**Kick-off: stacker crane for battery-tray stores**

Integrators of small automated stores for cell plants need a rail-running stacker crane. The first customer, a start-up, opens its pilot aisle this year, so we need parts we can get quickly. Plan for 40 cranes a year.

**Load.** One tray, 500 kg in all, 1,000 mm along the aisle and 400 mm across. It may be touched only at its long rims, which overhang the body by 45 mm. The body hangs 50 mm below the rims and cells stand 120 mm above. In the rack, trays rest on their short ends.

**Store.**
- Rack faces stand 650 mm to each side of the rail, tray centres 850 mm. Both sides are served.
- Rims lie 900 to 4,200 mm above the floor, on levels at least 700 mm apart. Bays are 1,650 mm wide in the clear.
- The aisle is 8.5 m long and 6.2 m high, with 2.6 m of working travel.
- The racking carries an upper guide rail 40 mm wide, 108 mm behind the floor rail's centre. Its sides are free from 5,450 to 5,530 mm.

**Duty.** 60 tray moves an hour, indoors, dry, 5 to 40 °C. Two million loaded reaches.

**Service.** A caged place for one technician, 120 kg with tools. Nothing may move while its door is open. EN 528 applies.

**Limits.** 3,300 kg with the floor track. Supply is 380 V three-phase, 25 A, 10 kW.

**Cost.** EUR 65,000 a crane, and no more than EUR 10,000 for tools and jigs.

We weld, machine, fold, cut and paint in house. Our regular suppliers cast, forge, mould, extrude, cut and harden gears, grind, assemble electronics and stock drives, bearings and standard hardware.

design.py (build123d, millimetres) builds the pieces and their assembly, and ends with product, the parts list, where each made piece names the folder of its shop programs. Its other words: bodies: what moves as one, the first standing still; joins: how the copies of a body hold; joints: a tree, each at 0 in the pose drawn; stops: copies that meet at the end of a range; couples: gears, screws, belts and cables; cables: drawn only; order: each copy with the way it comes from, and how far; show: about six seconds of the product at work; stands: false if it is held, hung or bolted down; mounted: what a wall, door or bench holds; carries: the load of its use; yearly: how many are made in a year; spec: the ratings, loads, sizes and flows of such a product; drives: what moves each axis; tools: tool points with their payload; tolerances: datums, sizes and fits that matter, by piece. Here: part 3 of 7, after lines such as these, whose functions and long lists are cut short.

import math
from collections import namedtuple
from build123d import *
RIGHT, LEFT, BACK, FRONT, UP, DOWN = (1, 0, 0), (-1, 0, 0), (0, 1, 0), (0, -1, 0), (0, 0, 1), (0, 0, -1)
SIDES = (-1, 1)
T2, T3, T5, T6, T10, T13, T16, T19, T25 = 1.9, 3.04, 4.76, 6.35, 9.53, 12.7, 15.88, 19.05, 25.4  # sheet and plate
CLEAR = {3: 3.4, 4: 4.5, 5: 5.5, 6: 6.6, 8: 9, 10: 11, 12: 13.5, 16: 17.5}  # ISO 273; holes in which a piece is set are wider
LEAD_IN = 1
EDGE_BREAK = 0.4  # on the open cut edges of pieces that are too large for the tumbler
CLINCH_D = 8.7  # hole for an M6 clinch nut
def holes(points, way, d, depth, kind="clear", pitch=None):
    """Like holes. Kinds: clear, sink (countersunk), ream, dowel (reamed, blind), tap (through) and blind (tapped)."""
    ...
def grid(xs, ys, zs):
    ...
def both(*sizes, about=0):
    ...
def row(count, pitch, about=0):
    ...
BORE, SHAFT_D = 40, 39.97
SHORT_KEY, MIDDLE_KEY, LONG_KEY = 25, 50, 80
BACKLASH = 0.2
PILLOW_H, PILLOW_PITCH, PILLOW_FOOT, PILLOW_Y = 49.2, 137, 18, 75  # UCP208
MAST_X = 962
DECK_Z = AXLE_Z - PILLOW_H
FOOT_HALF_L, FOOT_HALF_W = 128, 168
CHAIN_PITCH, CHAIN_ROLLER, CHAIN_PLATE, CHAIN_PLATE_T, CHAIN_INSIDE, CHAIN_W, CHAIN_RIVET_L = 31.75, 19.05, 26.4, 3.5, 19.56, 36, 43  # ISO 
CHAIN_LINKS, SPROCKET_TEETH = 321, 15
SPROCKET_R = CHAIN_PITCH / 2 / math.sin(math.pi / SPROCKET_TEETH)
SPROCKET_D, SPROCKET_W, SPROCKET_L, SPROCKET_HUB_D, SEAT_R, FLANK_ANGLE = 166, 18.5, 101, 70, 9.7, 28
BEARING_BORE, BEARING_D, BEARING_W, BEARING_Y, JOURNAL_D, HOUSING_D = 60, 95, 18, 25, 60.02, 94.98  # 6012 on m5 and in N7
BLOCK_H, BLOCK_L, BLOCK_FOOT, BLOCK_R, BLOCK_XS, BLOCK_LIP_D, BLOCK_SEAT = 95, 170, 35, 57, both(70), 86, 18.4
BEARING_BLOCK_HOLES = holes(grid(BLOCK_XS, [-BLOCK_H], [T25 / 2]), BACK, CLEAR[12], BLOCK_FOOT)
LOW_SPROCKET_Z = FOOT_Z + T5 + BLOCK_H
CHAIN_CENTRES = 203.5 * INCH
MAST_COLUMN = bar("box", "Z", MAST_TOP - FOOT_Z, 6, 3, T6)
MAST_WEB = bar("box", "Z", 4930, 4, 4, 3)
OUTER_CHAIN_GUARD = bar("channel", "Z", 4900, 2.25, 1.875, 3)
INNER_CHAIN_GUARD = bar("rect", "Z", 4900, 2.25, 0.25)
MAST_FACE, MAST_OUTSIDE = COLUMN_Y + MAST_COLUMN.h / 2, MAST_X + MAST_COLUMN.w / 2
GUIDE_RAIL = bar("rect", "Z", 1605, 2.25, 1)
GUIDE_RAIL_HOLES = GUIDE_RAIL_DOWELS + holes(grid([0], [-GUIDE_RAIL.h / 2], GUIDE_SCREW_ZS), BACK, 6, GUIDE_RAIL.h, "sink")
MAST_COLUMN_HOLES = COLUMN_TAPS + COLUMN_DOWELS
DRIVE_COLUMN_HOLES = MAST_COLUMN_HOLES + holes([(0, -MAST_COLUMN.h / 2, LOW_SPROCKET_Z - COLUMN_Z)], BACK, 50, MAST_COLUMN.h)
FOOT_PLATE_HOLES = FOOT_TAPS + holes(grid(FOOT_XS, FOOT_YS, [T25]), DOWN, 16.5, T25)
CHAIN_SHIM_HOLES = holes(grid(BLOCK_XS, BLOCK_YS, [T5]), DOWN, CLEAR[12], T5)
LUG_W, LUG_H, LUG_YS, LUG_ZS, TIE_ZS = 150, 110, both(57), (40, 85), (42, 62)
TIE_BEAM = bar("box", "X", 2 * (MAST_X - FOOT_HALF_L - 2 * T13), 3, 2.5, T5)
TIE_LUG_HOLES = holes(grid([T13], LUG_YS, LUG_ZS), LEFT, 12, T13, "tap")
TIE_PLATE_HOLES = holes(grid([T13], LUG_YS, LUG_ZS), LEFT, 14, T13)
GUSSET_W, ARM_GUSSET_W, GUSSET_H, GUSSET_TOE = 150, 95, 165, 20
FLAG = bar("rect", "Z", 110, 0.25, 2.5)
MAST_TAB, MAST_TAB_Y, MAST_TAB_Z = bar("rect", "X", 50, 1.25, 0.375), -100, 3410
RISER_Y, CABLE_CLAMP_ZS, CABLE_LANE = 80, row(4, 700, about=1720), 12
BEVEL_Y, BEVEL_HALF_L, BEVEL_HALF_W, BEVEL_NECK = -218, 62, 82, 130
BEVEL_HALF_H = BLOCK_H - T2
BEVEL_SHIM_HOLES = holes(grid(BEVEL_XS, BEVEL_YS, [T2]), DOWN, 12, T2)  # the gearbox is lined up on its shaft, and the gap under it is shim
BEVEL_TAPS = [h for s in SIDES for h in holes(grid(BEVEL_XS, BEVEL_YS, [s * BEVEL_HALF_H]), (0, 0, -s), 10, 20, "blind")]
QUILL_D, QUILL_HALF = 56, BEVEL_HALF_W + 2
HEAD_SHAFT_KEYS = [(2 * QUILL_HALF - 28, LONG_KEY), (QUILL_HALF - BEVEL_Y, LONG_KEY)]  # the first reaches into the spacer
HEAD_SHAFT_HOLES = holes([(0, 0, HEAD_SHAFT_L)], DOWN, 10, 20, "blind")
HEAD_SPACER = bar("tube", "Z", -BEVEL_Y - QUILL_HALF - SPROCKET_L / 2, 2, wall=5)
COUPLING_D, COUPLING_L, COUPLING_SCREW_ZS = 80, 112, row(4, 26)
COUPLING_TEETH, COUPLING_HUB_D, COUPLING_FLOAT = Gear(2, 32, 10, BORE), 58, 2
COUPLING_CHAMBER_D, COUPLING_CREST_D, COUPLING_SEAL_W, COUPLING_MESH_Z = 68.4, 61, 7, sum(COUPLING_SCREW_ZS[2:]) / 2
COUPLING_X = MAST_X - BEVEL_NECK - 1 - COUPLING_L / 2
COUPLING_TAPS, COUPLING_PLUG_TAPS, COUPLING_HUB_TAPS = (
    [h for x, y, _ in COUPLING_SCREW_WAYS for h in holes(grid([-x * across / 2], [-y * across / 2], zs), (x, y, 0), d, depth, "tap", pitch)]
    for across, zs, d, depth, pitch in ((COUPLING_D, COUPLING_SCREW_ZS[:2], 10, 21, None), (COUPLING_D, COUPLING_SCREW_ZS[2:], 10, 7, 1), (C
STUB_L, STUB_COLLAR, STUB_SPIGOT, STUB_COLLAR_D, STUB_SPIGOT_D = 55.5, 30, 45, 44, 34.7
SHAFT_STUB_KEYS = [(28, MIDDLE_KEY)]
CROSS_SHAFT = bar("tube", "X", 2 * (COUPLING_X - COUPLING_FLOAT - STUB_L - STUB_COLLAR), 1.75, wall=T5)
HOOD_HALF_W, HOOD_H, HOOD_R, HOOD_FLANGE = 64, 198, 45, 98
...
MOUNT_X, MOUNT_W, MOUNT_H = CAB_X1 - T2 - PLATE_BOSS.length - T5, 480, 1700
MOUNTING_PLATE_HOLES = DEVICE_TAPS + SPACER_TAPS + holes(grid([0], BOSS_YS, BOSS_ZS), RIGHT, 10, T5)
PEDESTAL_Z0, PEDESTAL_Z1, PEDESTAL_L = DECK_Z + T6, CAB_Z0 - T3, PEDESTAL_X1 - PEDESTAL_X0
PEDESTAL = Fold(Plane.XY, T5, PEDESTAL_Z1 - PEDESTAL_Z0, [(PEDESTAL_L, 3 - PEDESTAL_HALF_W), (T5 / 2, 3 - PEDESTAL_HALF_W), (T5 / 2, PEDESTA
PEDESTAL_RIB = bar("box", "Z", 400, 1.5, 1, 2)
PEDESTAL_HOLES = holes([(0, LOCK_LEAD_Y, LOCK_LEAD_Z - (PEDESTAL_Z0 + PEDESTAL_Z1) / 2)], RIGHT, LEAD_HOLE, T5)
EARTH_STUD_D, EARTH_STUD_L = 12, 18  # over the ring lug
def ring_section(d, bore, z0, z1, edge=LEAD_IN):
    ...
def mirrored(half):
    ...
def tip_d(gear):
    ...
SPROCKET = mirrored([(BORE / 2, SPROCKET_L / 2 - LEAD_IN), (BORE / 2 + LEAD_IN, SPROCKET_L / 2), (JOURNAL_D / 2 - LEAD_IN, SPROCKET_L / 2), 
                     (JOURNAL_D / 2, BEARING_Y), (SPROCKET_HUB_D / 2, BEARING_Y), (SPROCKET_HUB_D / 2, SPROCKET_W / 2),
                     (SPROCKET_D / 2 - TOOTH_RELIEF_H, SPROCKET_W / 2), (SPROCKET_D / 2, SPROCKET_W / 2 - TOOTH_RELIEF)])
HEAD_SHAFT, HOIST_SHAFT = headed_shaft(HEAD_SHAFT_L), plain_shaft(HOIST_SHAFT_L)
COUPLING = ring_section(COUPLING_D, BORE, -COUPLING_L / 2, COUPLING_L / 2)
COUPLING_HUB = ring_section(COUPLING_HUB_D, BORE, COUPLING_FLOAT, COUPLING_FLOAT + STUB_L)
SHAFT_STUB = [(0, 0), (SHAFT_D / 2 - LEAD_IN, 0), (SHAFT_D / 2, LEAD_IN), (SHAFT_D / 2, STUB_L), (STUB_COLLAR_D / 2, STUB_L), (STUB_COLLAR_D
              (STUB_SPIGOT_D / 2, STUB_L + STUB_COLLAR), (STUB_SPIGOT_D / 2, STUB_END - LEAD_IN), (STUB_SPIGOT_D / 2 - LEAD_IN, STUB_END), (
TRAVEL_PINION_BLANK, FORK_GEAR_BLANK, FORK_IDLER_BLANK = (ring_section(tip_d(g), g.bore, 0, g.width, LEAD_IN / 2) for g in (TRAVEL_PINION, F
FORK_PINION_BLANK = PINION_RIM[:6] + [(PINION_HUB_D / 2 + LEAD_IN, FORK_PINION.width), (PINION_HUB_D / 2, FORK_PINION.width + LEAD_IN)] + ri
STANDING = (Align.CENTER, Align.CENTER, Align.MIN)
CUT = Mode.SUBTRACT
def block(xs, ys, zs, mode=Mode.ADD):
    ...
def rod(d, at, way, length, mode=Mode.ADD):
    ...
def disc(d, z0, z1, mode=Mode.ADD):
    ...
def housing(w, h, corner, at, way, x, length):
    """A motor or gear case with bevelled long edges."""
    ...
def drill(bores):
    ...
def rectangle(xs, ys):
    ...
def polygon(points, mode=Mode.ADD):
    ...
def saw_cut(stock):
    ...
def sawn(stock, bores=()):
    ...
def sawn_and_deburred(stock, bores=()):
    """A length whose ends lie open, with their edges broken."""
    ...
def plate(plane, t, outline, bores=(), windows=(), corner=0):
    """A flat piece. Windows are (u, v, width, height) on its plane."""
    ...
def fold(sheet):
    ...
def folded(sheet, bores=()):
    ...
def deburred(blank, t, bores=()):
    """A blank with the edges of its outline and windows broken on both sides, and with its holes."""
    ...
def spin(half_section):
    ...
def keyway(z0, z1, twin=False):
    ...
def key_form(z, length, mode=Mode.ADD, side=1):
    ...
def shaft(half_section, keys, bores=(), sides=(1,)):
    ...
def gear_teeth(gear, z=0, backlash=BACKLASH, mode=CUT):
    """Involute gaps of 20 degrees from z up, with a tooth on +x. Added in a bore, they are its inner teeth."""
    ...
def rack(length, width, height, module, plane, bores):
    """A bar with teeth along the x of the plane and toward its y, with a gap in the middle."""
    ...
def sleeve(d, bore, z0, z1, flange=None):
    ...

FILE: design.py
def make_ranger_bracket():
    return folded(RANGER_BRACKET, RANGER_BRACKET_HOLES)


def make_datum_bracket():
    return folded(DATUM_BRACKET, DATUM_BRACKET_HOLES)


def make_link_bracket():
    return folded(LINK_BRACKET, LINK_BRACKET_HOLES)


def make_laser_range_finder():
    with BuildPart() as case:
        housing(70, 60, 6, (0, 0, 0), UP, RIGHT, 40)
        housing(76, 66, 6, (0, 0, 40), UP, RIGHT, 125)
        for z in (60, 98):
            rod(36, (-38, 0, z), RIGHT, 3, CUT)
        block(both(24), (-33, -31), (70, 140), CUT)
        drill(OPTIC_TAPS)
    return case.part


def make_optical_data_link():
    with BuildPart() as case:
        housing(62, 76, 6, (0, 0, 0), UP, RIGHT, 52)
        for y in both(17):
            rod(28, (0, y, 52), UP, 6)
        drill(OPTIC_TAPS)
    return case.part


def switch_case(spigot):
    with BuildPart() as switch:
        housing(36, 96, 4, (0, -14, 0), UP, RIGHT, SWITCH_T)
        if spigot:
            rod(LEAD_HOLE - 1, (0, SENSOR_LEAD_Z, 0), DOWN, spigot)
        drill(holes(grid(both(SWITCH_PITCH / 2), [0], [0]), UP, CLEAR[5], SWITCH_T))
    return switch.part


def make_limit_switch():
    return switch_case(SWITCH_SPIGOT)


def make_lift_switch():
    return switch_case(0)


def make_proximity_sensor():
    with BuildPart() as sensor:
        disc(12, -12, 30)
        with BuildSketch():
            RegularPolygon(8.5, 6, major_radius=False)
        extrude(amount=4)
    return sensor.part


# ---- Masts


def make_mast_column():
    return sawn(MAST_COLUMN, MAST_COLUMN_HOLES)


def make_drive_column():
    return sawn(MAST_COLUMN, DRIVE_COLUMN_HOLES)


def make_mast_web():
    return sawn(MAST_WEB)


def make_outer_chain_guard():
    return sawn(OUTER_CHAIN_GUARD)


def make_inner_chain_guard():
    return sawn(INNER_CHAIN_GUARD)


def make_guide_rail():
    return sawn(GUIDE_RAIL, GUIDE_RAIL_HOLES)


def foot_plate_blank():
    return plate(Plane.XY, T25, rectangle(both(FOOT_HALF_L), both(FOOT_HALF_W)), corner=12)


def make_foot_plate():
    return deburred(foot_plate_blank(), T25, FOOT_PLATE_HOLES)


def cap_plate_blank():
    shelf_x, shelf_y, (near, far) = BEVEL_HALF_L + 8, BEVEL_Y - BEVEL_HALF_W - 8, CAP_ARM_YS
    outline = [(FOOT_HALF_L + T13, CAP_HALF_W), (-60, CAP_HALF_W), (-60, far), (CAP_ARM_X, far), (CAP_ARM_X, near), (-110, near), (-110, -CAP_HALF_W),
               (-shelf_x, -CAP_HALF_W), (-shelf_x, shelf_y), (shelf_x, shelf_y), (shelf_x, -CAP_HALF_W), (FOOT_HALF_L + T13, -CAP_HALF_W)]
    chain_ways = [(x, 0, CHAIN_PLATE + 14, CHAIN_RIVET_L + 6) for x in both(SPROCKET_R)]
    return plate(Plane.XY.offset(-T19 / 2), T19, outline, windows=chain_ways, corner=12)


def make_cap_plate():
    return deburred(cap_plate_blank(), T19, CAP_PLATE_HOLES)


def gusset(width):
    return plate(Plane.YZ.offset(-T13 / 2), T13, [(0, 0), (-width, 0), (-width, -GUSSET_TOE), (-GUSSET_TOE, -GUSSET_H), (0, -GUSSET_H)])


def make_shelf_gusset():
    return gusset(GUSSET_W)


def make_arm_gusset():
    return gusset(ARM_GUSSET_W)


def make_limit_cam():
    run, drop = LIMIT_CAM_RAMP
    half = [(0, LIMIT_CAM_L / 2 + run), (drop - LIMIT_CAM_H, LIMIT_CAM_L / 2 + run), (-LIMIT_CAM_H, LIMIT_CAM_L / 2)]
    return plate(Plane.XZ.offset(-T13 / 2), T13, mirrored(half))


def make_mast_trough():
    return deburred(folded(MAST_TROUGH), MAST_TROUGH.t, MAST_TROUGH_HOLES)


def make_speed_tape():
    with BuildPart() as tape:
        block(both(TAPE_W / 2), (0, TAPE_T), both(TAPE_L / 2))
    return tape.part


def make_catch_plate():
    return plate(Plane.XZ, T10, rectangle(both(CATCH_W / 2), both(CATCH_H / 2)), windows=[(0, z, 42, 48) for z in both(48)], corner=14)


def make_roller_post():
    return sawn(ROLLER_POST, ROLLER_POST_HOLES)


def make_switch_flag():
    return sawn(FLAG)


def make_mast_tab():
    return sawn(MAST_TAB)


def make_cable_clamp():
    middle = DUCT_OUT_X - MAST_X - MAST_COLUMN.w / 2
    with BuildPart() as clamp:  # weld plate, plastic jaws and cover as one
        block((0, 2 * middle), both(15), both(15))
        drill(holes(grid(row(3, CABLE_LANE, about=middle), [0], [15]), DOWN, 10, 30))
    return clamp.part


def make_tie_lug():
    return plate(Plane.YZ, T13, rectangle(both(LUG_W / 2), (0, LUG_H)), TIE_LUG_HOLES, corner=5)


def make_tie_plate():
    return plate(Plane.YZ, T13, rectangle(both(LUG_W / 2), (4, LUG_H)), TIE_PLATE_HOLES, corner=5)


def make_tie_beam():
    return sawn(TIE_BEAM)

def make_hood():
    with BuildPart() as hood:
        fold(HOOD)
        with BuildSketch(Plane.XZ):
            SlotCenterToCenter(2 * BLOCK_H, HEAD_SPACER.w + 8, rotation=90)
        extrude(amount=HOOD_FLANGE, mode=CUT)
        drill(HOOD_HOLES)
    return hood.part


def make_hood_end():
    with BuildPart() as end:
        with BuildSketch(Plane.YZ) as blank:
            polygon(rectangle(both(HOOD_HALF_W + T2 / 2), (T2, HOOD_H + T2 / 2)))
            fillet(blank.vertices().group_by(Axis.Y)[-1], HOOD_R + T2)
        extrude(amount=T2)
    return end.part


# ---- Lift drive


def sprocket_gap():
    """Where a flank leaves the roller seat, and where it ends outside the teeth."""
    lean, flank = math.radians(FLANK_ANGLE), 18
    seat_x, seat_y = SPROCKET_R - SEAT_R * math.sin(lean), SEAT_R * math.cos(lean)
    return (seat_x, seat_y), (seat_x + flank * math.cos(lean), seat_y + flank * math.sin(lean))


def make_sprocket():
    (seat_x, seat_y), (mouth_x, mouth_y) = sprocket_gap()
    with BuildSketch() as gap:
        with Locations((SPROCKET_R, 0)):
            Circle(SEAT_R)
        polygon([(seat_x, -seat_y), (mouth_x, -mouth_y), (mouth_x, mouth_y), (seat_x, seat_y)])
    with BuildPart() as sprocket:
        spin(SPROCKET)
        with BuildSketch():
            with PolarLocations(0, SPROCKET_TEETH):
                add(gap.sketch)
        extrude(amount=SPROCKET_W / 2, both=True, mode=CUT)
        keyway(*both(SPROCKET_L / 2), twin=True)
    return sprocket.part


def make_sprocket_bearing_inner():
    return sleeve(72, BEARING_BORE, 0, BEARING_W, (80, 5, BEARING_W - 5))


def make_sprocket_bearing_outer():
    with BuildPart() as ring:
        disc(BEARING_D, 0, BEARING_W)
        Hole(36)
        disc(80, 5, BEARING_W - 5, CUT)
    return ring.part


def bearing_block_blank(stock=0):
    """With so much more under the foot."""
    with BuildPart() as blank:
        with BuildSketch():
            Circle(BLOCK_R)
            polygon(rectangle(both(BLOCK_R), (-BLOCK_H, 0)))
            polygon(rectangle(both(BLOCK_L / 2), (-BLOCK_H - stock, BLOCK_FOOT - BLOCK_H)))
            Circle(BLOCK_LIP_D / 2, mode=CUT)
        extrude(amount=T25)
    return blank.part


def make_bearing_block():
    blank = bearing_block_blank()
    with BuildPart() as piece:
        add(blank)
        disc(HOUSING_D, 0, BLOCK_SEAT, CUT)
        Cone(HOUSING_D / 2 + LEAD_IN / 2, HOUSING_D / 2, LEAD_IN / 2, align=STANDING, mode=CUT)
        drill(BEARING_BLOCK_HOLES)
    return piece.part


def make_chain_shim():
    return plate(Plane.XY, T5, rectangle(both(BLOCK_L / 2), both(BEARING_Y + T25 - 0.5)), CHAIN_SHIM_HOLES, corner=3)


def chain_joint(k):
    """Where joint k lies, counted from the upper end of the chain."""
    straight = CHAIN_CENTRES / CHAIN_PITCH
    strand, step = divmod(straight - UPPER_RUN - 0.5 + k, straight + SPROCKET_TEETH / 2)
    angle = max(step - straight, 0) * 2 * math.pi / SPROCKET_TEETH
    x, z = SPROCKET_R * math.cos(angle), min(step, straight) * CHAIN_PITCH + SPROCKET_R * math.sin(angle)
    return (-x, CHAIN_CENTRES - z) if strand == 1 else (x, z)


def make_lift_chain():
    with BuildPart() as chain:  # it ends at its two anchors, but is drawn closed between them
        with BuildSketch(Plane.XZ.offset(CHAIN_INSIDE / 2), Plane.XZ.offset(-CHAIN_W / 2)):  # link plates as two bands
            with Locations((0, CHAIN_CENTRES / 2)):
                SlotCenterToCenter(CHAIN_CENTRES, 2 * SPROCKET_R + CHAIN_PLATE, rotation=90)
                SlotCenterToCenter(CHAIN_CENTRES, 2 * SPROCKET_R - CHAIN_PLATE, rotation=90, mode=CUT)
        extrude(amount=(CHAIN_W - CHAIN_INSIDE) / 2)
        with BuildSketch(Plane.XZ.offset(-CHAIN_INSIDE / 2)):
            with Locations(*[(x, z) for x, z in map(chain_joint, range(CHAIN_LINKS)) if not 110 < z < CHAIN_CENTRES - 110]):
                Circle(CHAIN_ROLLER / 2)
            with Locations(*grid(both(SPROCKET_R), [CHAIN_CENTRES / 2], [0])):
                Rectangle(CHAIN_ROLLER, CHAIN_CENTRES - 240)  # rollers of the straight runs as one strip
        extrude(amount=CHAIN_INSIDE)
        for z in CHAIN_END_ZS:
            drill(holes(grid([SPROCKET_R], [-CHAIN_W / 2], both(CHAIN_PITCH / 2, about=CAR_Z - LOW_SPROCKET_Z + z)), BACK, CHAIN_PIN_D + 0.1, CHAIN_W))
    return chain.part


def make_chain_anchor():
    return sawn(CHAIN_ANCHOR, CHAIN_ANCHOR_HOLES)


def make_chain_link():
    with BuildPart() as link:
        with BuildSketch(Plane.XZ):
            SlotCenterToCenter(CHAIN_PITCH, CHAIN_PLATE, rotation=90)
        extrude(amount=CHAIN_PLATE_T)
        for z in both(CHAIN_PITCH / 2):
            rod(CHAIN_PIN_D, (0, 0, z), BACK, CHAIN_PIN_L)
    return link.part


def make_chain_lug():
    return sawn(CHAIN_LUG, CHAIN_LUG_HOLES)


def make_spring_bridge():
    (nose, tip), throat = SPRING_BRIDGE_XS, CHAIN_W / 2 + 1
    half = [(nose, SPRING_BRIDGE_HALF_W), (tip, SPRING_BRIDGE_HALF_W), (tip, throat), (SPRING_BRIDGE_THROAT, throat)]
    return plate(Plane.XY, T16, mirrored(half), SPRING_BRIDGE_HOLES, corner=3)


def make_chain_spring():
    return sleeve(SPRING_COIL + SPRING_WIRE, SPRING_COIL - SPRING_WIRE, 0, SPRING_FITTED)  # coils as a tube


def make_switch_lug():
    return sawn(SWITCH_LUG, SWITCH_LUG_HOLES)


def make_safety_switch():
    with BuildPart() as switch:  # case and round-nosed plunger as one
        housing(SAFETY_SWITCH_W, SAFETY_SWITCH_W, 3, (0, 0, 0), UP, RIGHT, SAFETY_SWITCH_H)
        disc(18, -20, 0)
        disc(10, 5 - PLUNGER_L, 0)
        with Locations((0, 0, 5 - PLUNGER_L)):
            Sphere(5)
    return switch.part


def make_hoist_shim():
    return plate(Plane.XY, T5, rectangle(both(HOIST_HALF_L), both(HOIST_HALF_W)), HOIST_SHIM_HOLES, corner=3)


def make_hoist_gearmotor():
    low = DECK_Z + T5 - LOW_SPROCKET_Z
    with BuildPart() as case:
        block(both(HOIST_HALF_L), both(HOIST_HALF_W), (low, low + HOIST_FOOT))
        housing(190, 2 * HOIST_HALF_W, 14, (-5, 0, low), UP, RIGHT, 330)
        rod(160, (-15, 0, 200), UP, 40)
        housing(180, 180, 22, (-15, 0, 240), UP, RIGHT, 300)
        rod(165, (-15, 0, 540), UP, 80)  # brake
        rod(90, (-15, 0, 620), UP, 40)  # encoder
        block((-135, -100), both(45), (330, 430))  # plug box
        rod(80, (0, -HOIST_HALF_W, 0), BACK, 2 * HOIST_HALF_W, CUT)
        rod(164, (0, -25, 0), BACK, 50, CUT)
        drill(holes(grid(HOIST_XS, HOIST_YS, [low]), UP, 14, HOIST_FOOT))
    return case.part


def make_hoist_gearmotor_output():
    end = HOIST_Y - GEAR_COUPLING_Y - GEAR_HUB_GAP / 2
    with BuildPart() as output:
        disc(80, -HOIST_HALF_W, HOIST_HALF_W + 2)
        disc(160, -25, 25)
        disc(HOIST_OUTPUT_D, 0, end)
        block((0, HOIST_KEY_TOP), both(HOIST_KEY_W / 2), (end - LONG_KEY, end))
    return output.part


def make_gear_coupling():
    gap, end = GEAR_HUB_GAP / 2, GEAR_HUB_GAP / 2 + GEAR_HUB_L
    with BuildPart() as coupling:  # two crowned hubs and their sleeve as one
        disc(GEAR_COUPLING_D, *both(48))
        chamfer(coupling.edges().filter_by(GeomType.CIRCLE), 3)
        disc(GEAR_HUB_D, -end, end)
        disc(BORE, gap, end, CUT)
        keyway(gap, end, twin=True)
        disc(HOIST_OUTPUT_D, -end, gap, CUT)
        block((0, HOIST_KEY_TOP + 0.3), both(HOIST_KEY_W / 2), (-end, gap), CUT)
        drill(GEAR_COUPLING_TAPS)
    return coupling.part


def make_hoist_shaft():
    return shaft(HOIST_SHAFT, HOIST_SHAFT_KEYS, sides=SIDES)


def make_bevel_shim():
    return plate(Plane.XY, T2, rectangle(both(BEVEL_HALF_L - 5), both(BEVEL_HALF_W - 5)), BEVEL_SHIM_HOLES, corner=3)


def make_bevel_gearbox():
    with BuildPart() as case:
        housing(2 * BEVEL_HALF_L, 2 * BEVEL_HALF_H, 5, (0, -BEVEL_HALF_W, 0), BACK, RIGHT, 2 * BEVEL_HALF_W)
        rod(116, (0, -QUILL_HALF + 0.5, 0), BACK, 2 * QUILL_HALF - 1)
        rod(150, (BEVEL_HALF_L, 0, 0), RIGHT, 30)
        rod(112, (BEVEL_HALF_L, 0, 0), RIGHT, BEVEL_NECK - BEVEL_HALF_L)
        Box(104, 104, 104, mode=CUT)
        rod(QUILL_D, (0, -QUILL_HALF, 0), BACK, 2 * QUILL_HALF, CUT)
        rod(SHAFT_D, (0, 0, 0), RIGHT, BEVEL_NECK, CUT)
        drill(BEVEL_TAPS)
    return case.part


BEVEL_WHEEL = [(0, 32), (31.5, 32), (47.5, 48), (47.5, 52), (0, 52)]


def make_bevel_gearbox_output():
    with BuildPart() as quill:
        spin(BEVEL_WHEEL)
        disc(QUILL_D, *both(QUILL_HALF))
        Hole(BORE / 2)
        keyway(*both(QUILL_HALF))
    return quill.part


def make_bevel_gearbox_input():
    with BuildPart() as piece:
        spin(BEVEL_WHEEL)
        disc(SHAFT_D, 32, MAST_X - COUPLING_X - 0.5)
        key_form(MAST_X - COUPLING_X - COUPLING_L / 4, MIDDLE_KEY)
    return piece.part


def make_head_shaft():
    return shaft(HEAD_SHAFT, HEAD_SHAFT_KEYS, HEAD_SHAFT_HOLES)


def make_head_spacer():
    with BuildPart() as spacer:
        saw_cut(HEAD_SPACER)
        keyway(*both(HEAD_SPACER.length / 2))
    return spacer.part


def make_coupling():
    teeth = COUPLING_TEETH._replace(width=COUPLING_TEETH.width + 2 * COUPLING_FLOAT)
    with BuildPart() as coupling:
        spin(COUPLING)
        disc(COUPLING_CHAMBER_D, 0, COUPLING_L / 2, CUT)
        gear_teeth(teeth, COUPLING_MESH_Z - teeth.width / 2, -BACKLASH, Mode.ADD)
        disc(COUPLING_CREST_D, 0, COUPLING_L / 2, CUT)
        keyway(-COUPLING_L / 2, 0)
        drill(COUPLING_TAPS + COUPLING_PLUG_TAPS)
    return coupling.part


def make_coupling_hub():
    near, far = both(COUPLING_TEETH.width / 2, about=COUPLING_MESH_Z)
    with BuildPart() as hub:  # the crowned teeth are drawn straight
        spin(COUPLING_HUB)
        spin(ring_section(tip_d(COUPLING_TEETH), BORE, near, far))
        gear_teeth(COUPLING_TEETH, near)
        keyway(COUPLING_FLOAT, COUPLING_FLOAT + STUB_L)
        drill(COUPLING_HUB_TAPS)
    return hub.part


def make_coupling_seal():
    return sleeve(COUPLING_CHAMBER_D, COUPLING_HUB_D, COUPLING_L / 2 - COUPLING_SEAL_W, COUPLING_L / 2)  # case and lip as a plain ring


def make_shaft_stub():
    return shaft(SHAFT_STUB, SHAFT_STUB_KEYS)


def make_cross_shaft():
    return sawn(CROSS_SHAFT)


# ---- Carriage


def make_carriage_beam():
    return sawn_and_deburred(CARRIAGE_BEAM, CARRIAGE_BEAM_HOLES)


def make_carriage_side_beam():
    return sawn(CARRIAGE_SIDE_BEAM)


def make_carriage_post():
    return sawn_and_deburred(CARRIAGE_POST)


def make_carriage_low_rail():
    return sawn(CARRIAGE_LOW_RAIL)


def make_carriage_low_bar():
    return sawn_and_deburred(CARRIAGE_LOW_BAR)


def make_post_foot():
    return plate(Plane.XY.offset(-T10), T10, rectangle(both(POST_FOOT / 2), both(POST_FOOT / 2)), corner=5)


def cable_tray_blank():
    with BuildPart() as tray:
        fold(CABLE_TRAY)
        with BuildSketch():
            with Locations(*grid(CABLE_TRAY_XS, [CABLE_TRAY_W / 2 - 4], [0])):
                RectangleRounded(*CABLE_TRAY_WINDOW, 3)
        extrude(amount=T2, mode=CUT)
    return tray.part


def make_cable_tray():
    return deburred(cable_tray_blank(), CABLE_TRAY.t)


def side_frame_blank():
    return plate(Plane.YZ, T19, rectangle(both(SIDE_HALF_W), (SIDE_BOTTOM, SIDE_TOP)), windows=SIDE_WINDOWS)


def make_side_frame():
    return deburred(side_frame_blank(), T19, SIDE_FRAME_HOLES)


def arm_hanger_blank():
    return plate(Plane.YZ, T13, rectangle(both(CHANNEL_YS[-1] + 20), (HANGER_BOTTOM, HANGER_TOP)), corner=6)


def make_arm_hanger():
    return deburred(arm_hanger_blank(), T13, ARM_HANGER_HOLES)


def make_roller_block():
    return sawn(ROLLER_BLOCK, ROLLER_BLOCK_HOLES)


def make_block_shim():
    return plate(Plane.YZ, T2, rectangle(both(ROLLER_BLOCK.w / 2), both(ROLLER_BLOCK.h / 2)), BLOCK_SHIM_HOLES, corner=3)


def track_roller(d, width, stud, length):
    with BuildPart() as roller:  # the outer ring turns on the stud; drawn as one
        disc(d, ROLLER_COLLAR, ROLLER_COLLAR + width)
        chamfer(roller.edges().filter_by(GeomType.CIRCLE), 1)
        disc(stud + 8, 0, ROLLER_COLLAR)
        disc(stud, -length, 0)
        socket(8, ROLLER_COLLAR + width, 6)
    return roller.part


def make_lift_roller():
    return track_roller(LIFT_ROLLER_D, LIFT_ROLLER_W, 20, 41)


def make_arm_roller():
    return track_roller(ARM_ROLLER_D, ARM_ROLLER_W, 18, 37)


def make_keeper_roller():
    return track_roller(KEEPER_ROLLER_D, KEEPER_ROLLER_W, 12, 25)


def cheek_blank():
    return plate(Plane.XZ.offset(-T6), T6, rectangle((CHEEK_X0 - MAST_X, CHEEK_X1 - MAST_X), both(CHEEK_H / 2)), windows=CHEEK_WINDOWS, corner=5)


def make_cheek():
    return deburred(cheek_blank(), T6, CHEEK_HOLES)


def make_cheek_rib():
    return sawn(CHEEK_RIB)


def make_safety_gear():
    middle = MAST_X - SIDE_FACE
    with BuildPart() as gear:
        block((0, middle + 70), (MAST_FACE + 4, CHEEK_Y - 3), both(35))
        block(both(GUIDE_RAIL.w / 2 + 2, about=middle), (MAST_FACE, MAST_FACE + GUIDE_RAIL.h + 3), both(35), CUT)
        drill(SAFETY_TAPS)
    return gear.part


def make_speed_sensor():
    with BuildPart() as sensor:
        housing(SPEED_SENSOR_W, SPEED_SENSOR_H, 2, (0, 0, 0), FRONT, RIGHT, CHEEK_Y - MAST_FACE - TAPE_T - SPEED_SENSOR_GAP)
        drill(SPEED_SENSOR_TAPS)
    return sensor.part


def make_feed_arm():
    return sawn(FEED_ARM, FEED_ARM_HOLES)


def make_feed_end():
    width, height = FEED_INSIDE
    with BuildPart() as end:
        block(both(FEED_END_W / 2), both(FEED_END_L / 2), (0, FEED_END_H))
        block(both(width / 2), both(FEED_END_L / 2), both(height / 2, about=FEED_RISE), CUT)
        drill(FEED_END_TAPS)
    return end.part


def make_switch_plate():
    seam = -CHEEK_Y - T6 - LIFT_SWITCH_Y
    return plate(Plane.XY, T6, [(22, 14), (-22, 14), (-22, seam), (-62, seam), (-62, seam - 24), (22, seam - 24)], SWITCH_PLATE_HOLES, corner=3)


def bridge_plate_blank():
    return plate(Plane.XY, T6, rectangle(both(BRIDGE_W / 2), both(BRIDGE_L / 2)), BRIDGE_WINDOWS, corner=5)


def make_bridge_plate():
    return deburred(bridge_plate_blank(), T6, BRIDGE_PLATE_HOLES)


def make_reach_bracket():
    return folded(REACH_BRACKET, REACH_BRACKET_HOLES)


def make_band_bracket():
    return folded(BAND_BRACKET, BAND_BRACKET_HOLES)


def make_band_guide():
    return deburred(folded(BAND_GUIDE), BAND_GUIDE.t, BAND_GUIDE_HOLES)


# ---- Telescopic arms


def make_channel_back():
    return sawn_and_deburred(CHANNEL_BACK, CHANNEL_BACK_HOLES)


def taper_ends(top, run, drop):
    """Lead-ins at both ends of the top face of a piece as long as an arm."""
    with BuildSketch(Plane.XZ) as wedges:
        for s in SIDES:
            polygon([(s * (ARM_L / 2 - run), top), (s * ARM_L / 2, top), (s * ARM_L / 2, top - drop)])
    extrude(wedges.sketch, ARM_HALF_H, both=True, mode=CUT)


def channel_rail_blank(stock=0):
    """With so much more on the track."""
    run, drop = TRACK_RAMP
    half = [(ARM_L / 2 - run * (1 + stock / drop), -stock), (ARM_L / 2, drop), (ARM_L / 2, CHANNEL_RAIL_H)]
    return plate(Plane.XY, CHANNEL_RAIL_T, half + [(-x, y) for x, y in half[::-1]])


def tapered_rail():
    blank = channel_rail_blank()
    with BuildPart() as rail:
        add(blank)
        taper_ends(CHANNEL_RAIL_T, *RAIL_TAPER)
    return rail.part


def rail_edges(rail):
    """The edges of both ends and all that run lengthwise, but for the track's against the back."""
    lengthwise = rail.edges().filter_by(lambda edge: abs((edge % 0).X) > 0.9 and (edge.center().Z > 1 or edge.center().Y > CHANNEL_RAIL_H / 2))
    return lengthwise + rail.faces().filter_by(Axis.X).edges()


def make_channel_rail():
    tapered = tapered_rail()
    with BuildPart() as rail:  # the ground track and the side that the rollers run on stay bare
        add(tapered)
        chamfer(rail_edges(rail.part), EDGE_BREAK)
        drill(CHANNEL_RAIL_HOLES)
    return rail.part


def make_middle_bar():
    return sawn_and_deburred(MIDDLE_BAR, MIDDLE_BAR_HOLES)


def make_flank_roller():
    return sleeve(15, FLANK_PIN_D, *both(FLANK_ROLLER_W / 2), (FLANK_ROLLER_D, *both(FLANK_ROLLER_W / 2 - 0.5)))  # the outer ring turns on the inner; drawn as one


def make_drive_rack():
    toothed = rack(ARM_L, DRIVE_RACK.h, DRIVE_RACK.w, FORK_MODULE, Plane.XY, DRIVE_RACK_HOLES)
    with BuildPart() as piece:  # the flanks of the teeth and the side that the keepers run on stay bare
        add(toothed)
        taper_ends(DRIVE_RACK.h / 2, *RACK_TAPER)
    return piece.part


def make_doubling_rack():
    return rack(ARM_L, DOUBLING_RACK.w, DOUBLING_RACK.h, FORK_MODULE, Plane((0, 0, 0), BACK, UP), DOUBLING_RACK_HOLES)


def make_fork_gear():
    with BuildPart() as gear:
        spin(FORK_GEAR_BLANK)
        gear_teeth(FORK_GEAR)
    return gear.part


def make_fork_idler():
    with BuildPart() as gear:
        spin(FORK_IDLER_BLANK)
        gear_teeth(FORK_IDLER)
    return gear.part

def make_fork_pinion():
    with BuildPart() as gear:
        spin(FORK_PINION_BLANK)
        drill(FORK_PINION_HOLES)
        gear_teeth(FORK_PINION)
    return gear.part


def make_gear_bush():
    return sleeve(FORK_GEAR.bore + 0.04, STUD_D, 0, 20, (28, 0, BUSH_FLANGE))


def make_shaft_bush():
    return sleeve(SHAFT_BUSH_D + 0.04, REACH_SHAFT.w + 0.08, 0, 25, (32, 0.8 - BUSH_FLANGE, 0))


def make_gear_stud():
    with BuildPart() as stud:
        disc(12, -18, 0)
        disc(STUD_D - 0.05, 0, STUD_L)
        disc(24, STUD_L, STUD_L + 11)
        socket(8, STUD_L + 11, 6)
    return stud.part


def make_gear_bar():
    return sawn(GEAR_BAR, GEAR_BAR_HOLES)


def make_reach_dog():
    return sawn(REACH_DOG, REACH_DOG_HOLES)


def make_reach_stop():
    return plate(Plane.XY, T13, rectangle((REACH_STOP_X, DOUBLING_SCREW_X + 14), both(REACH_STOP_L / 2)), REACH_STOP_HOLES, corner=3)


def make_keeper():
    beside, over = -ARM_HALF_T - KEEPER_GAP, ARM_HALF_H + DRIVE_RACK.w + KEEPER_GAP
    outline = [(KEEPER_TIP_X, KEEPER_TIP_Z), (beside, KEEPER_TIP_Z), (beside, over), (ARM_BACK - 2, over), (ARM_BACK - 2, KEEPER_TOP), (beside, KEEPER_TOP),
               (beside, KEEPER_TOP - COVER_SKIRT), (KEEPER_TIP_X, KEEPER_TIP_Z + 36)]
    return plate(Plane.XZ.offset(-T25 / 2), T25, outline, KEEPER_HOLES, corner=2)


def make_gear_cover():
    return deburred(folded(GEAR_COVER), GEAR_COVER.t, GEAR_COVER_HOLES)


def make_reach_shaft():
    return sawn(REACH_SHAFT, REACH_SHAFT_HOLES)


def make_reach_gearmotor():
    with BuildPart() as case:
        housing(165, 92, 14, (0, 32, 4), LEFT, BACK, REACH_GEAR_L)
        rod(100, (-REACH_GEAR_L, 72, 14), LEFT, 200)
        rod(108, (-REACH_GEAR_L - 200, 72, 14), LEFT, 75)  # brake and fan cowl
        rod(64, (-REACH_GEAR_L - 275, 72, 14), LEFT, 20)  # encoder
        block((-265, -185), both(32, about=72), (50, 78))  # terminal box
        rod(PINION_HUB_D, (0, 0, 0), LEFT, REACH_GEAR_L, CUT)
        rod(64, (-30, 0, 0), LEFT, 24, CUT)
        drill(REACH_GEAR_TAPS)
    return case.part


def make_reach_gearmotor_output():
    with BuildPart() as quill:
        rod(PINION_HUB_D, (0, 0, 0), LEFT, REACH_GEAR_L + 24)
        rod(60, (-30, 0, 0), LEFT, 24)
        rod(FORK_PINION.bore, (0, 0, 0), LEFT, REACH_GEAR_L + 24, CUT)
        rod(CROSS_PIN_D, (REACH_PIN_XS[1] - REACH_GEAR_X, 0, -PINION_HUB_D / 2), UP, PINION_HUB_D, CUT)
    return quill.part


# ---- Gripper


def arm_tray_blank():
    top = TRAY_TOP - TRAY_Z
    with BuildPart() as tray:
        fold(ARM_TRAY)
        with BuildSketch(Plane.YZ):
            for s in SIDES:
                polygon([(s * ARM_L / 2, top), (s * (ARM_L / 2 - 70), top), (s * ARM_L / 2, top - 28)])
        extrude(amount=T6, mode=CUT)
        for s in SIDES:
            block((0, TRAY_X1 - TRAY_X0), (BAND_BRACKET_Y + s * TRAY_TAB_W / 2, s * ARM_L / 2), (top, top + TRAY_TAB_H), CUT)
    return tray.part


def make_arm_tray():
    return deburred(arm_tray_blank(), ARM_TRAY.t, ARM_TRAY_HOLES)


def tray_shim_blank():
    return plate(Plane.YZ, T2, rectangle(both(CHANNEL_YS[-1] + 20), both(TRAY_SHIM_H / 2)), corner=3)


def make_tray_shim():
    return deburred(tray_shim_blank(), T2, TRAY_SHIM_HOLES)


def make_cross_bar():
    return sawn(CROSS_BAR)


def frame_plate_blank(plane=Plane.XZ, length=FRAME_L):
    w, h = (length - 3 * FRAME_POST) / 2, FRAME_H - FRAME_SILL - FRAME_HEAD
    windows = [(u, -FRAME_HEAD - h / 2, w, h) for u in both((w + FRAME_POST) / 2)]
    return plate(plane, T10, rectangle(both(length / 2), (-FRAME_H, 0)), windows=windows)


def make_front_frame_plate():
    return deburred(frame_plate_blank(), T10)


def make_rear_frame_plate():
    return deburred(frame_plate_blank(), T10, REAR_FRAME_PLATE_HOLES)


def end_frame_plate_blank():
    return frame_plate_blank(Plane.YZ, 2 * FRAME_INSIDE)


def make_end_frame_plate():
    return deburred(end_frame_plate_blank(), T10, END_FRAME_PLATE_HOLES)


def make_frame_flange():
    return sawn(FRAME_FLANGE, FRAME_FLANGE_HOLES)


def make_frame_stay():
    return sawn(FRAME_STAY)


def make_fender():
    return sleeve(8, 0, -9, 0, (44, 0, 24))


def make_grip_rail():
    with BuildPart() as rail:
        block(both(10), both(GRIP_RAIL_L / 2), (-17.5, 0))
        for s in SIDES:
            block((8 * s, 10 * s), both(GRIP_RAIL_L / 2), (-12, -7), CUT)
        for y in GRIP_RAIL_YS:
            rod(6, (0, y, 0), DOWN, 17.5, CUT)
            rod(9.5, (0, y, -GRIP_RAIL_SEAT), DOWN, 9, CUT)
    return rail.part


def make_grip_rail_block():
    with BuildPart() as runner:
        block(both(22), both(38), (0, 25.4))
        block(both(10), both(38), (GRIP_GUIDE_H - 17.5, GRIP_GUIDE_H - 12), CUT)
        block(both(8), both(38), (GRIP_GUIDE_H - 12, GRIP_GUIDE_H - 7), CUT)
        block(both(10), both(38), (GRIP_GUIDE_H - 7, GRIP_GUIDE_H), CUT)
        drill(GUIDE_BLOCK_TAPS)
    return runner.part


def make_jaw_pad():
    return sawn(JAW_PAD, JAW_PAD_HOLES)


def make_jaw_beam():
    return sawn(JAW_BEAM, JAW_BEAM_HOLES)


def make_jaw_foot():
    return sawn(JAW_FOOT, JAW_FOOT_HOLES)


def make_finger_comb():
    with BuildPart() as comb:
        fold(FINGER_COMB)
        for x in row(FINGERS - 1, FINGER_PITCH):
            block(both((FINGER_PITCH - FINGER_W) / 2, about=x), (-FINGER_HOOK, T6), (-FINGER_L - T6, -COMB_BACK), CUT)
        drill(FINGER_COMB_HOLES)
    return comb.part


def make_hook_pad():
    with BuildPart() as pad:
        block(both(FINGER_COMB.width / 2), (0, HOOK_PAD_W), (0, HOOK_PAD_T))
    return pad.part


def make_lead_screw():
    with BuildPart() as screw:  # one shape for both hands, without the thread
        rod(JOURNAL - 0.03, (0, LEAD_FRONT_Y, 0), BACK, MITRE_Y - 15 - LEAD_FRONT_Y)
        rod(LEAD_D, (0, FIXED_JAW_Y, 0), BACK, MITRE_Y - 39 - FIXED_JAW_Y)
        for s, end in zip(SIDES, JAW_RANGE):
            rod(26, (0, JAW_Y + end + s * NUT_L / 2, 0), (0, s, 0), 5)  # stop collar
        rod(THRUST_D, (0, FIXED_JAW_Y + THRUST_YS[0], 0), BACK, THRUST_YS[1] - THRUST_YS[0])  # the two bearings under their lock nut
        block(both(JOURNAL / 2), both(FLAT_L / 2, about=MITRE_Y - HUB_TAPS[0].at[2]), (JOURNAL / 2 - FLAT_DEPTH, JOURNAL / 2), CUT)
    return screw.part


def make_lead_nut():
    with BuildPart() as nut:
        block(both(22), both(NUT_L / 2), (0, 44))
        rod(LEAD_D + 0.1, (0, -NUT_L / 2, LEAD_Z - JAW_TOP), BACK, NUT_L, CUT)
        drill(NUT_TAPS)
    return nut.part


def make_thrust_block():
    width, length, height = THRUST_BLOCK
    with BuildPart() as case:
        housing(width, height, 4, (0, -length / 2, height / 2), BACK, RIGHT, length)
        rod(LEAD_D + 1, (0, -length / 2, LEAD_Z - JAW_TOP), BACK, length, CUT)
        rod(THRUST_D, (0, THRUST_YS[0], LEAD_Z - JAW_TOP), BACK, THRUST_YS[1] - THRUST_YS[0], CUT)
        drill(NUT_TAPS)
    return case.part


def make_mitre_gearbox():
    with BuildPart() as case:
        Box(MITRE, MITRE, MITRE)
        chamfer(case.edges(), 2)
        Box(38, 30, 38, mode=CUT)
        block(both(19), (-19, 0), both(19), CUT)
        for way in (LEFT, FRONT):
            rod(24, (0, 0, 0), way, MITRE / 2, CUT)
        drill(MITRE_TAPS)
    return case.part


def mitre_wheel(bore):
    with BuildPart() as wheel:
        spin([(0, 9), (8.5, 9), (14.5, 15), (14.5, 19), (12, 19), (12, 39), (bore / 2, 39), (bore / 2, 14), (0, 14)])
        drill(HUB_TAPS)
    return wheel.part


def make_mitre_gearbox_input():
    return mitre_wheel(GRIP_SHAFT.w + 0.03)


def make_mitre_gearbox_output():
    return mitre_wheel(JOURNAL)


def flatted(stock, flats):
    with BuildPart() as piece:
        saw_cut(stock)
        for x in flats:
            block(both(FLAT_L / 2, about=x), (-stock.w, FLAT_DEPTH - stock.w / 2), both(stock.w / 2), CUT)
    return piece.part


def make_grip_shaft():
    return flatted(GRIP_SHAFT, GRIP_SHAFT_FLATS)


def make_short_grip_shaft():
    return flatted(SHORT_GRIP_SHAFT, SHORT_GRIP_SHAFT_FLATS)


def make_shaft_block():
    return sawn(SHAFT_BLOCK, SHAFT_BLOCK_HOLES)


def make_grip_bush():
    return sleeve(GRIP_BUSH_D + 0.04, GRIP_SHAFT.w + 0.08, -19, 0)


def make_grip_coupling():
    with BuildPart() as coupling:
        Cylinder(GRIP_HUB_D / 2, GRIP_COUPLING_L)
        Hole(GRIP_SHAFT.w / 2 + 0.015)
        drill(GRIP_COUPLING_TAPS)
    return coupling.part


def make_grip_bracket():
    root, low, high = CROSS_BAR.w / 2 - GRIP_MOTOR_Y, *both(CROSS_BAR.h / 2 - 3, about=CROSS_BAR_Z - GRIP_MOTOR_Z)
    outline = [(root, low), (-40, -38), (38, -38), (38, 38), (-40, 38), (root, high)]
    with BuildPart() as bracket:
        with BuildSketch(Plane.YZ):
            polygon(outline)
            with Locations(*[h.at[1:] for h in GRIP_MOTOR_TAPS]):
                SlotCenterToCenter(BELT_TAKE_UP, CLEAR[6], mode=CUT)
        extrude(amount=-T6)
        drill(GRIP_BRACKET_HOLES)
    return bracket.part


def make_grip_gearmotor():
    with BuildPart() as case:
        housing(64, 64, 5, (0, 0, 0), RIGHT, BACK, 20)
        rod(62, (20, 0, 0), RIGHT, 60)
        housing(66, 66, 8, (80, 0, 0), RIGHT, BACK, 165)
        housing(60, 60, 12, (245, 0, 0), RIGHT, BACK, 40)
        rod(20, (0, 0, 0), RIGHT, 40, CUT)
        drill(GRIP_MOTOR_TAPS)
    return case.part


def make_grip_gearmotor_output():
    with BuildPart() as output:
        disc(20, -40, 0)
        disc(GRIP_SHAFT.w, 0, 44)
        block((GRIP_SHAFT.w / 2 - FLAT_DEPTH, GRIP_SHAFT.w), both(GRIP_SHAFT.w / 2), (20, 44), CUT)
    return output.part


def make_belt_pulley():
    with BuildPart() as pulley:
        disc(PULLEY_D + 7, -1.5, PULLEY_W + 1.5)
        disc(PULLEY_D + 7, 0, PULLEY_W, CUT)
        disc(PULLEY_D, 0, PULLEY_W)
        disc(GRIP_HUB_D, 0, 30)
        Hole(GRIP_SHAFT.w / 2 + 0.015)
        drill(PULLEY_TAPS)
    return pulley.part


def make_grip_belt():
    ends = ((GRIP_MOTOR_Y + MITRE_Y) / 2, (GRIP_MOTOR_Z - LEAD_Z) / 2), (MITRE_Y, 0)
    with BuildPart() as belt:  # belt and pulleys without their teeth
        with BuildSketch(Plane.YZ):
            SlotCenterPoint(*ends, PULLEY_D + 2 * BELT_T)
            SlotCenterPoint(*ends, PULLEY_D, mode=CUT)
        extrude(amount=BELT_W / 2, both=True)
    return belt.part


# ---- Cage


def make_floor_rail_x():
    return sawn(FLOOR_RAIL_X)


def make_floor_rail_y():
    return sawn(FLOOR_RAIL_Y)


def make_roof_rail_x():
    return sawn(ROOF_RAIL_X)


def make_roof_rail_y():
    return sawn(ROOF_RAIL_Y)


def make_cage_post():
    return sawn_and_deburred(CAGE_POST)


def make_cage_rail():
    return sawn(CAGE_RAIL)


def make_roof_bar():
    return sawn(ROOF_BAR)


def make_short_roof_bar():
    return sawn(SHORT_ROOF_BAR)


def make_long_roof_bar():
    return sawn(LONG_ROOF_BAR)


def make_rung():
    return sawn(RUNG)


def make_lintel():
    return sawn(LINTEL)


def make_cage_sill():
    return sawn_and_deburred(CAGE_SILL)


def make_cage_tab():
    return sawn(CAGE_TAB)


def make_door_stile():
    return sawn(DOOR_STILE)


def make_door_rail():
    return sawn(DOOR_RAIL)


def cage_floor_blank():
    return plate(Plane.XY, T5, rectangle(both(INSIDE_L / 2), both(INSIDE_W / 2)), corner=10)


def make_cage_floor():
    return deburred(cage_floor_blank(), T5, CAGE_FLOOR_HOLES)


def cage_bearer_blank():
    with BuildPart() as bearer:
        fold(CAGE_BEARER)
        with BuildSketch(Plane.YZ):
            for s in SIDES:
                edge = CAGE_Y + s * CAGE_W / 2
                polygon([(s * BASE_HALF_W, 0), (edge, 0), (edge, CAGE_Z0 - DECK_Z - 20), (s * BASE_HALF_W, 45)])
        extrude(amount=100, both=True, mode=CUT)
        with BuildSketch(Plane.YZ):
            RectangleRounded(2 * (PILLOW_Y + 33), 90, 10)
        extrude(amount=100, both=True, mode=CUT)
    return bearer.part


def make_cage_bearer():
    return deburred(cage_bearer_blank(), CAGE_BEARER.t, CAGE_BEARER_HOLES)


def make_gap_guard():
    return deburred(folded(GAP_GUARD), GAP_GUARD.t)


def panel_frame_blank():
    edge = [(x, z + dz) for z in both(PANEL_H / 3) for x, dz in ((PANEL_W / 2, -PANEL_TAB / 2), (INSIDE_L / 2, -PANEL_TAB / 2), (INSIDE_L / 2, PANEL_TAB / 2), (PANEL_W / 2, PANEL_TAB / 2))]
    half = [(PANEL_W / 2, -PANEL_H / 2), *edge, (PANEL_W / 2, PANEL_H / 2)]
    h = (PANEL_H - 3 * PANEL_RIM) / 2
    return plate(Plane.XZ, T3, half + [(-x, -z) for x, z in half], windows=[(0, z, PANEL_W - 2 * PANEL_RIM, h) for z in both((h + PANEL_RIM) / 2)])


def make_panel_frame():
    return deburred(panel_frame_blank(), T3)


def wire_mesh(across, high):
    w, h, gap = across * MESH_PITCH, high * MESH_PITCH, MESH_PITCH - MESH_WIRE
    with BuildPart() as mesh:  # two layers of square wire
        with Locations((0, MESH_WIRE, 0)):
            Box(w + MESH_WIRE, 2 * MESH_WIRE, h + MESH_WIRE)
            Box(w - MESH_WIRE, 0.2, h - MESH_WIRE, mode=CUT)
        with Locations(*grid(row(across, MESH_PITCH), [MESH_WIRE / 2], [0])):
            Box(gap, MESH_WIRE, h - MESH_WIRE, mode=CUT)
        with Locations(*grid([0], [1.5 * MESH_WIRE], row(high, MESH_PITCH))):
            Box(w - MESH_WIRE, MESH_WIRE, gap, mode=CUT)
    return mesh.part


def make_panel_mesh():
    return wire_mesh(17, 22)


def make_door_mesh():
    return wire_mesh(10, 54)


def hinge_leaf(side):
    """Half of a lift-off hinge: the lower knuckle carries the pin."""
    with BuildPart() as leaf:
        rod(HINGE_D, (0, 0, 0), (0, 0, -side), HINGE_L)
        block((HINGE_D / 2 - 4, HINGE_D / 2 + 1), (2 * side, HINGE_LEAF * side), (0, -side * HINGE_L))
        disc(8 if side > 0 else 8.1, 0, 35 if side > 0 else 37, Mode.ADD if side > 0 else CUT)
    return leaf.part


def make_hinge_pin_leaf():
    return hinge_leaf(1)


def make_hinge_door_leaf():
    return hinge_leaf(-1)


def make_lock_plate():
    return plate(Plane.YZ, T5, rectangle(both(LOCK_PLATE_W / 2), both(LOCK_PLATE_H / 2)), LOCK_PLATE_HOLES, corner=6)


def make_door_lock():
    with BuildPart() as lock:
        housing(100, 22, 3, (0, 0, 0), UP, RIGHT, CAGE_POST.w - DOOR_STILE.w)
        drill(LOCK_TAPS)
    return lock.part


def make_slam_latch():
    with BuildPart() as case:
        block(SLAM_CASE_XS, SLAM_CASE_YS, both(SLAM_CASE_H / 2))
        block((0, SLAM_CASE_XS[0]), (-12, 4), both(SLAM_CASE_H / 2))  # foot
        block(BOLT_XS, (BOLT_YS[0], BOLT_YS[1] + BOLT_STROKE), both(BOLT_H / 2), CUT)
        block(SLAM_CASE_XS, (BOLT_HANDLE_Y - BOLT_HANDLE_D / 2, BOLT_YS[1] + BOLT_STROKE), both(BOLT_HANDLE_D / 2 + 0.5), CUT)
    return case.part


def make_slam_latch_bolt():
    (x0, x1), (tip, tail) = BOLT_XS, BOLT_YS
    with BuildPart() as bolt:  # without its spring
        with BuildSketch():
            polygon([(x0 + 0.05, tip), (x0 + 1, tip), (x1 - 0.05, tip + 12), (x1 - 0.05, tail), (x0 + 0.05, tail)])
        extrude(amount=BOLT_H / 2 - 0.05, both=True)
        block(both(50), both(BOLT_HANDLE_D / 2, about=BOLT_HANDLE_Y), both(BOLT_HANDLE_D / 2))
        for s in SIDES:
            rod(20, (50 * s, BOLT_HANDLE_Y, 0), (s, 0, 0), 16)  # a knob on each side of the door
    return bolt.part


# ---- Cabinet


def cabinet_shell_blank():
    with BuildPart() as shell:
        fold(CABINET_SHELL)
        with BuildSketch(Plane.XZ.offset(CAB_HALF_W)):
            with Locations(*[(VENT_X, z) for z in VENT_ZS]):
                RectangleRounded(VENT_CUT, VENT_CUT, 3)
        extrude(amount=-T2, mode=CUT)
    return shell.part


def make_cabinet_shell():
    return deburred(cabinet_shell_blank(), CABINET_SHELL.t, CABINET_SHELL_HOLES)


def cabinet_roof_blank():
    return plate(Plane.XY, T5, rectangle((0, LID_L), both(CAB_HALF_W)), CABINET_ROOF_WINDOWS, corner=4)


def make_cabinet_roof():
    return deburred(cabinet_roof_blank(), T5, CABINET_ROOF_HOLES)


def cabinet_floor_blank():
    return plate(Plane.XY, T3, rectangle((0, LID_L), both(CAB_HALF_W)), windows=[CABLE_SLOT], corner=4)


def make_cabinet_floor():
    return deburred(cabinet_floor_blank(), T3, CABINET_FLOOR_HOLES)


def make_cable_entry():
    _, _, w, h = CABLE_SLOT
    with BuildPart() as entry:
        block(both(w / 2 + 5), both(h / 2 + 22), (0, ENTRY_H))
        for depth, width in ENTRY_LANES:  # the rubber inserts that grip each cable are left out
            block(both(width / 2, about=MOUNT_X - depth - CAB_X0 - CABLE_SLOT[0]), both(h / 2), (0, ENTRY_H), CUT)
        drill(ENTRY_TAPS)
    return entry.part


def cabinet_door_blank():
    return plate(Plane.YZ.offset(-T3), T3, rectangle(both(CAB_HALF_W - 4), both(CAB_H / 2)), windows=[(*PANEL_AT, *PANEL_CUT)], corner=6)


def make_cabinet_door():
    return deburred(cabinet_door_blank(), T3, CABINET_DOOR_HOLES)


def make_cabinet_pin_leaf():
    return hinge_leaf(1)


def make_cabinet_door_leaf():
    return hinge_leaf(-1)


def make_latch_housing():
    return sleeve(22, 14, -LATCH_L, 0, (28, 0, 4))


def make_latch_insert():
    with BuildPart() as insert:
        disc(14, -LATCH_L, 4)
        disc(20, 4, 6)
        block(both(LATCH_SQUARE / 2), both(LATCH_SQUARE / 2), (0.5 - LATCH_L - CAM_T, 12))
        drill(LATCH_TAPS)
    return insert.part


def make_latch_cam():
    grip, back = T3 + T2, -LATCH_L - CAM_T
    with BuildPart() as cam:
        block((-CAM_W / 2, CAM_CRANK), both(CAM_W / 2), (back, -LATCH_L))
        block((CAM_CRANK, CAM_CRANK + CAM_T), both(CAM_W / 2), (back, -grip))
        block((CAM_CRANK, CAM_L), both(CAM_W / 2), (-grip - CAM_T, -grip))
        block(both(LATCH_SQUARE / 2), both(LATCH_SQUARE / 2), (back, 0), CUT)
    return cam.part


def make_earth_stud():
    with BuildPart() as stud:
        disc(6, 0, EARTH_STUD_L)
        disc(EARTH_STUD_D, 0, 12)
    return stud.part


def make_clinch_nut():
    return sleeve(CLINCH_D, 6, -0.9, 0, (11, 0, 4))


def make_back_frame():
    return deburred(folded(BACK_FRAME), BACK_FRAME.t, BACK_FRAME_HOLES)


def make_stand_off():
    return sawn(STAND_OFF, STAND_OFF_HOLES)


def make_cabinet_strap():
    outline = [(14, -STRAP_H / 2), (14, STRAP_H / 2), (14 - STRAP_L, STRAP_H / 2), (14 - STRAP_L, 0), (-20, -STRAP_H / 2)]
    return plate(Plane.XZ.offset(-T5 / 2), T5, outline, CABINET_STRAP_HOLES, corner=4)


def make_plate_boss():
    return sawn(PLATE_BOSS, PLATE_BOSS_HOLES)


def mounting_plate_blank():
    return plate(Plane.YZ, T5, rectangle(both(MOUNT_W / 2), both(MOUNT_H / 2)), corner=6)

def make_mounting_plate():
    return deburred(mounting_plate_blank(), T5, MOUNTING_PLATE_HOLES)


def make_pedestal():
    return deburred(folded(PEDESTAL), PEDESTAL.t, PEDESTAL_HOLES)


def make_pedestal_rib():
    return sawn(PEDESTAL_RIB)


def make_pedestal_guard():
    return deburred(plate(Plane.YZ.offset(-T3), T3, rectangle(both(POST_Y, about=CAGE_Y), (CAGE_FLOOR_Z, PEDESTAL_Z1 - 10)), corner=10), T3)


def pedestal_foot_blank():
    return plate(Plane.XY, T6, rectangle((-4, PEDESTAL_L), both(BASE_HALF_W)), windows=[(DUCT_IN_X - PEDESTAL_X0, 0, 100, 310)], corner=4)


def make_pedestal_foot():
    return deburred(pedestal_foot_blank(), T6, PEDESTAL_FOOT_HOLES)
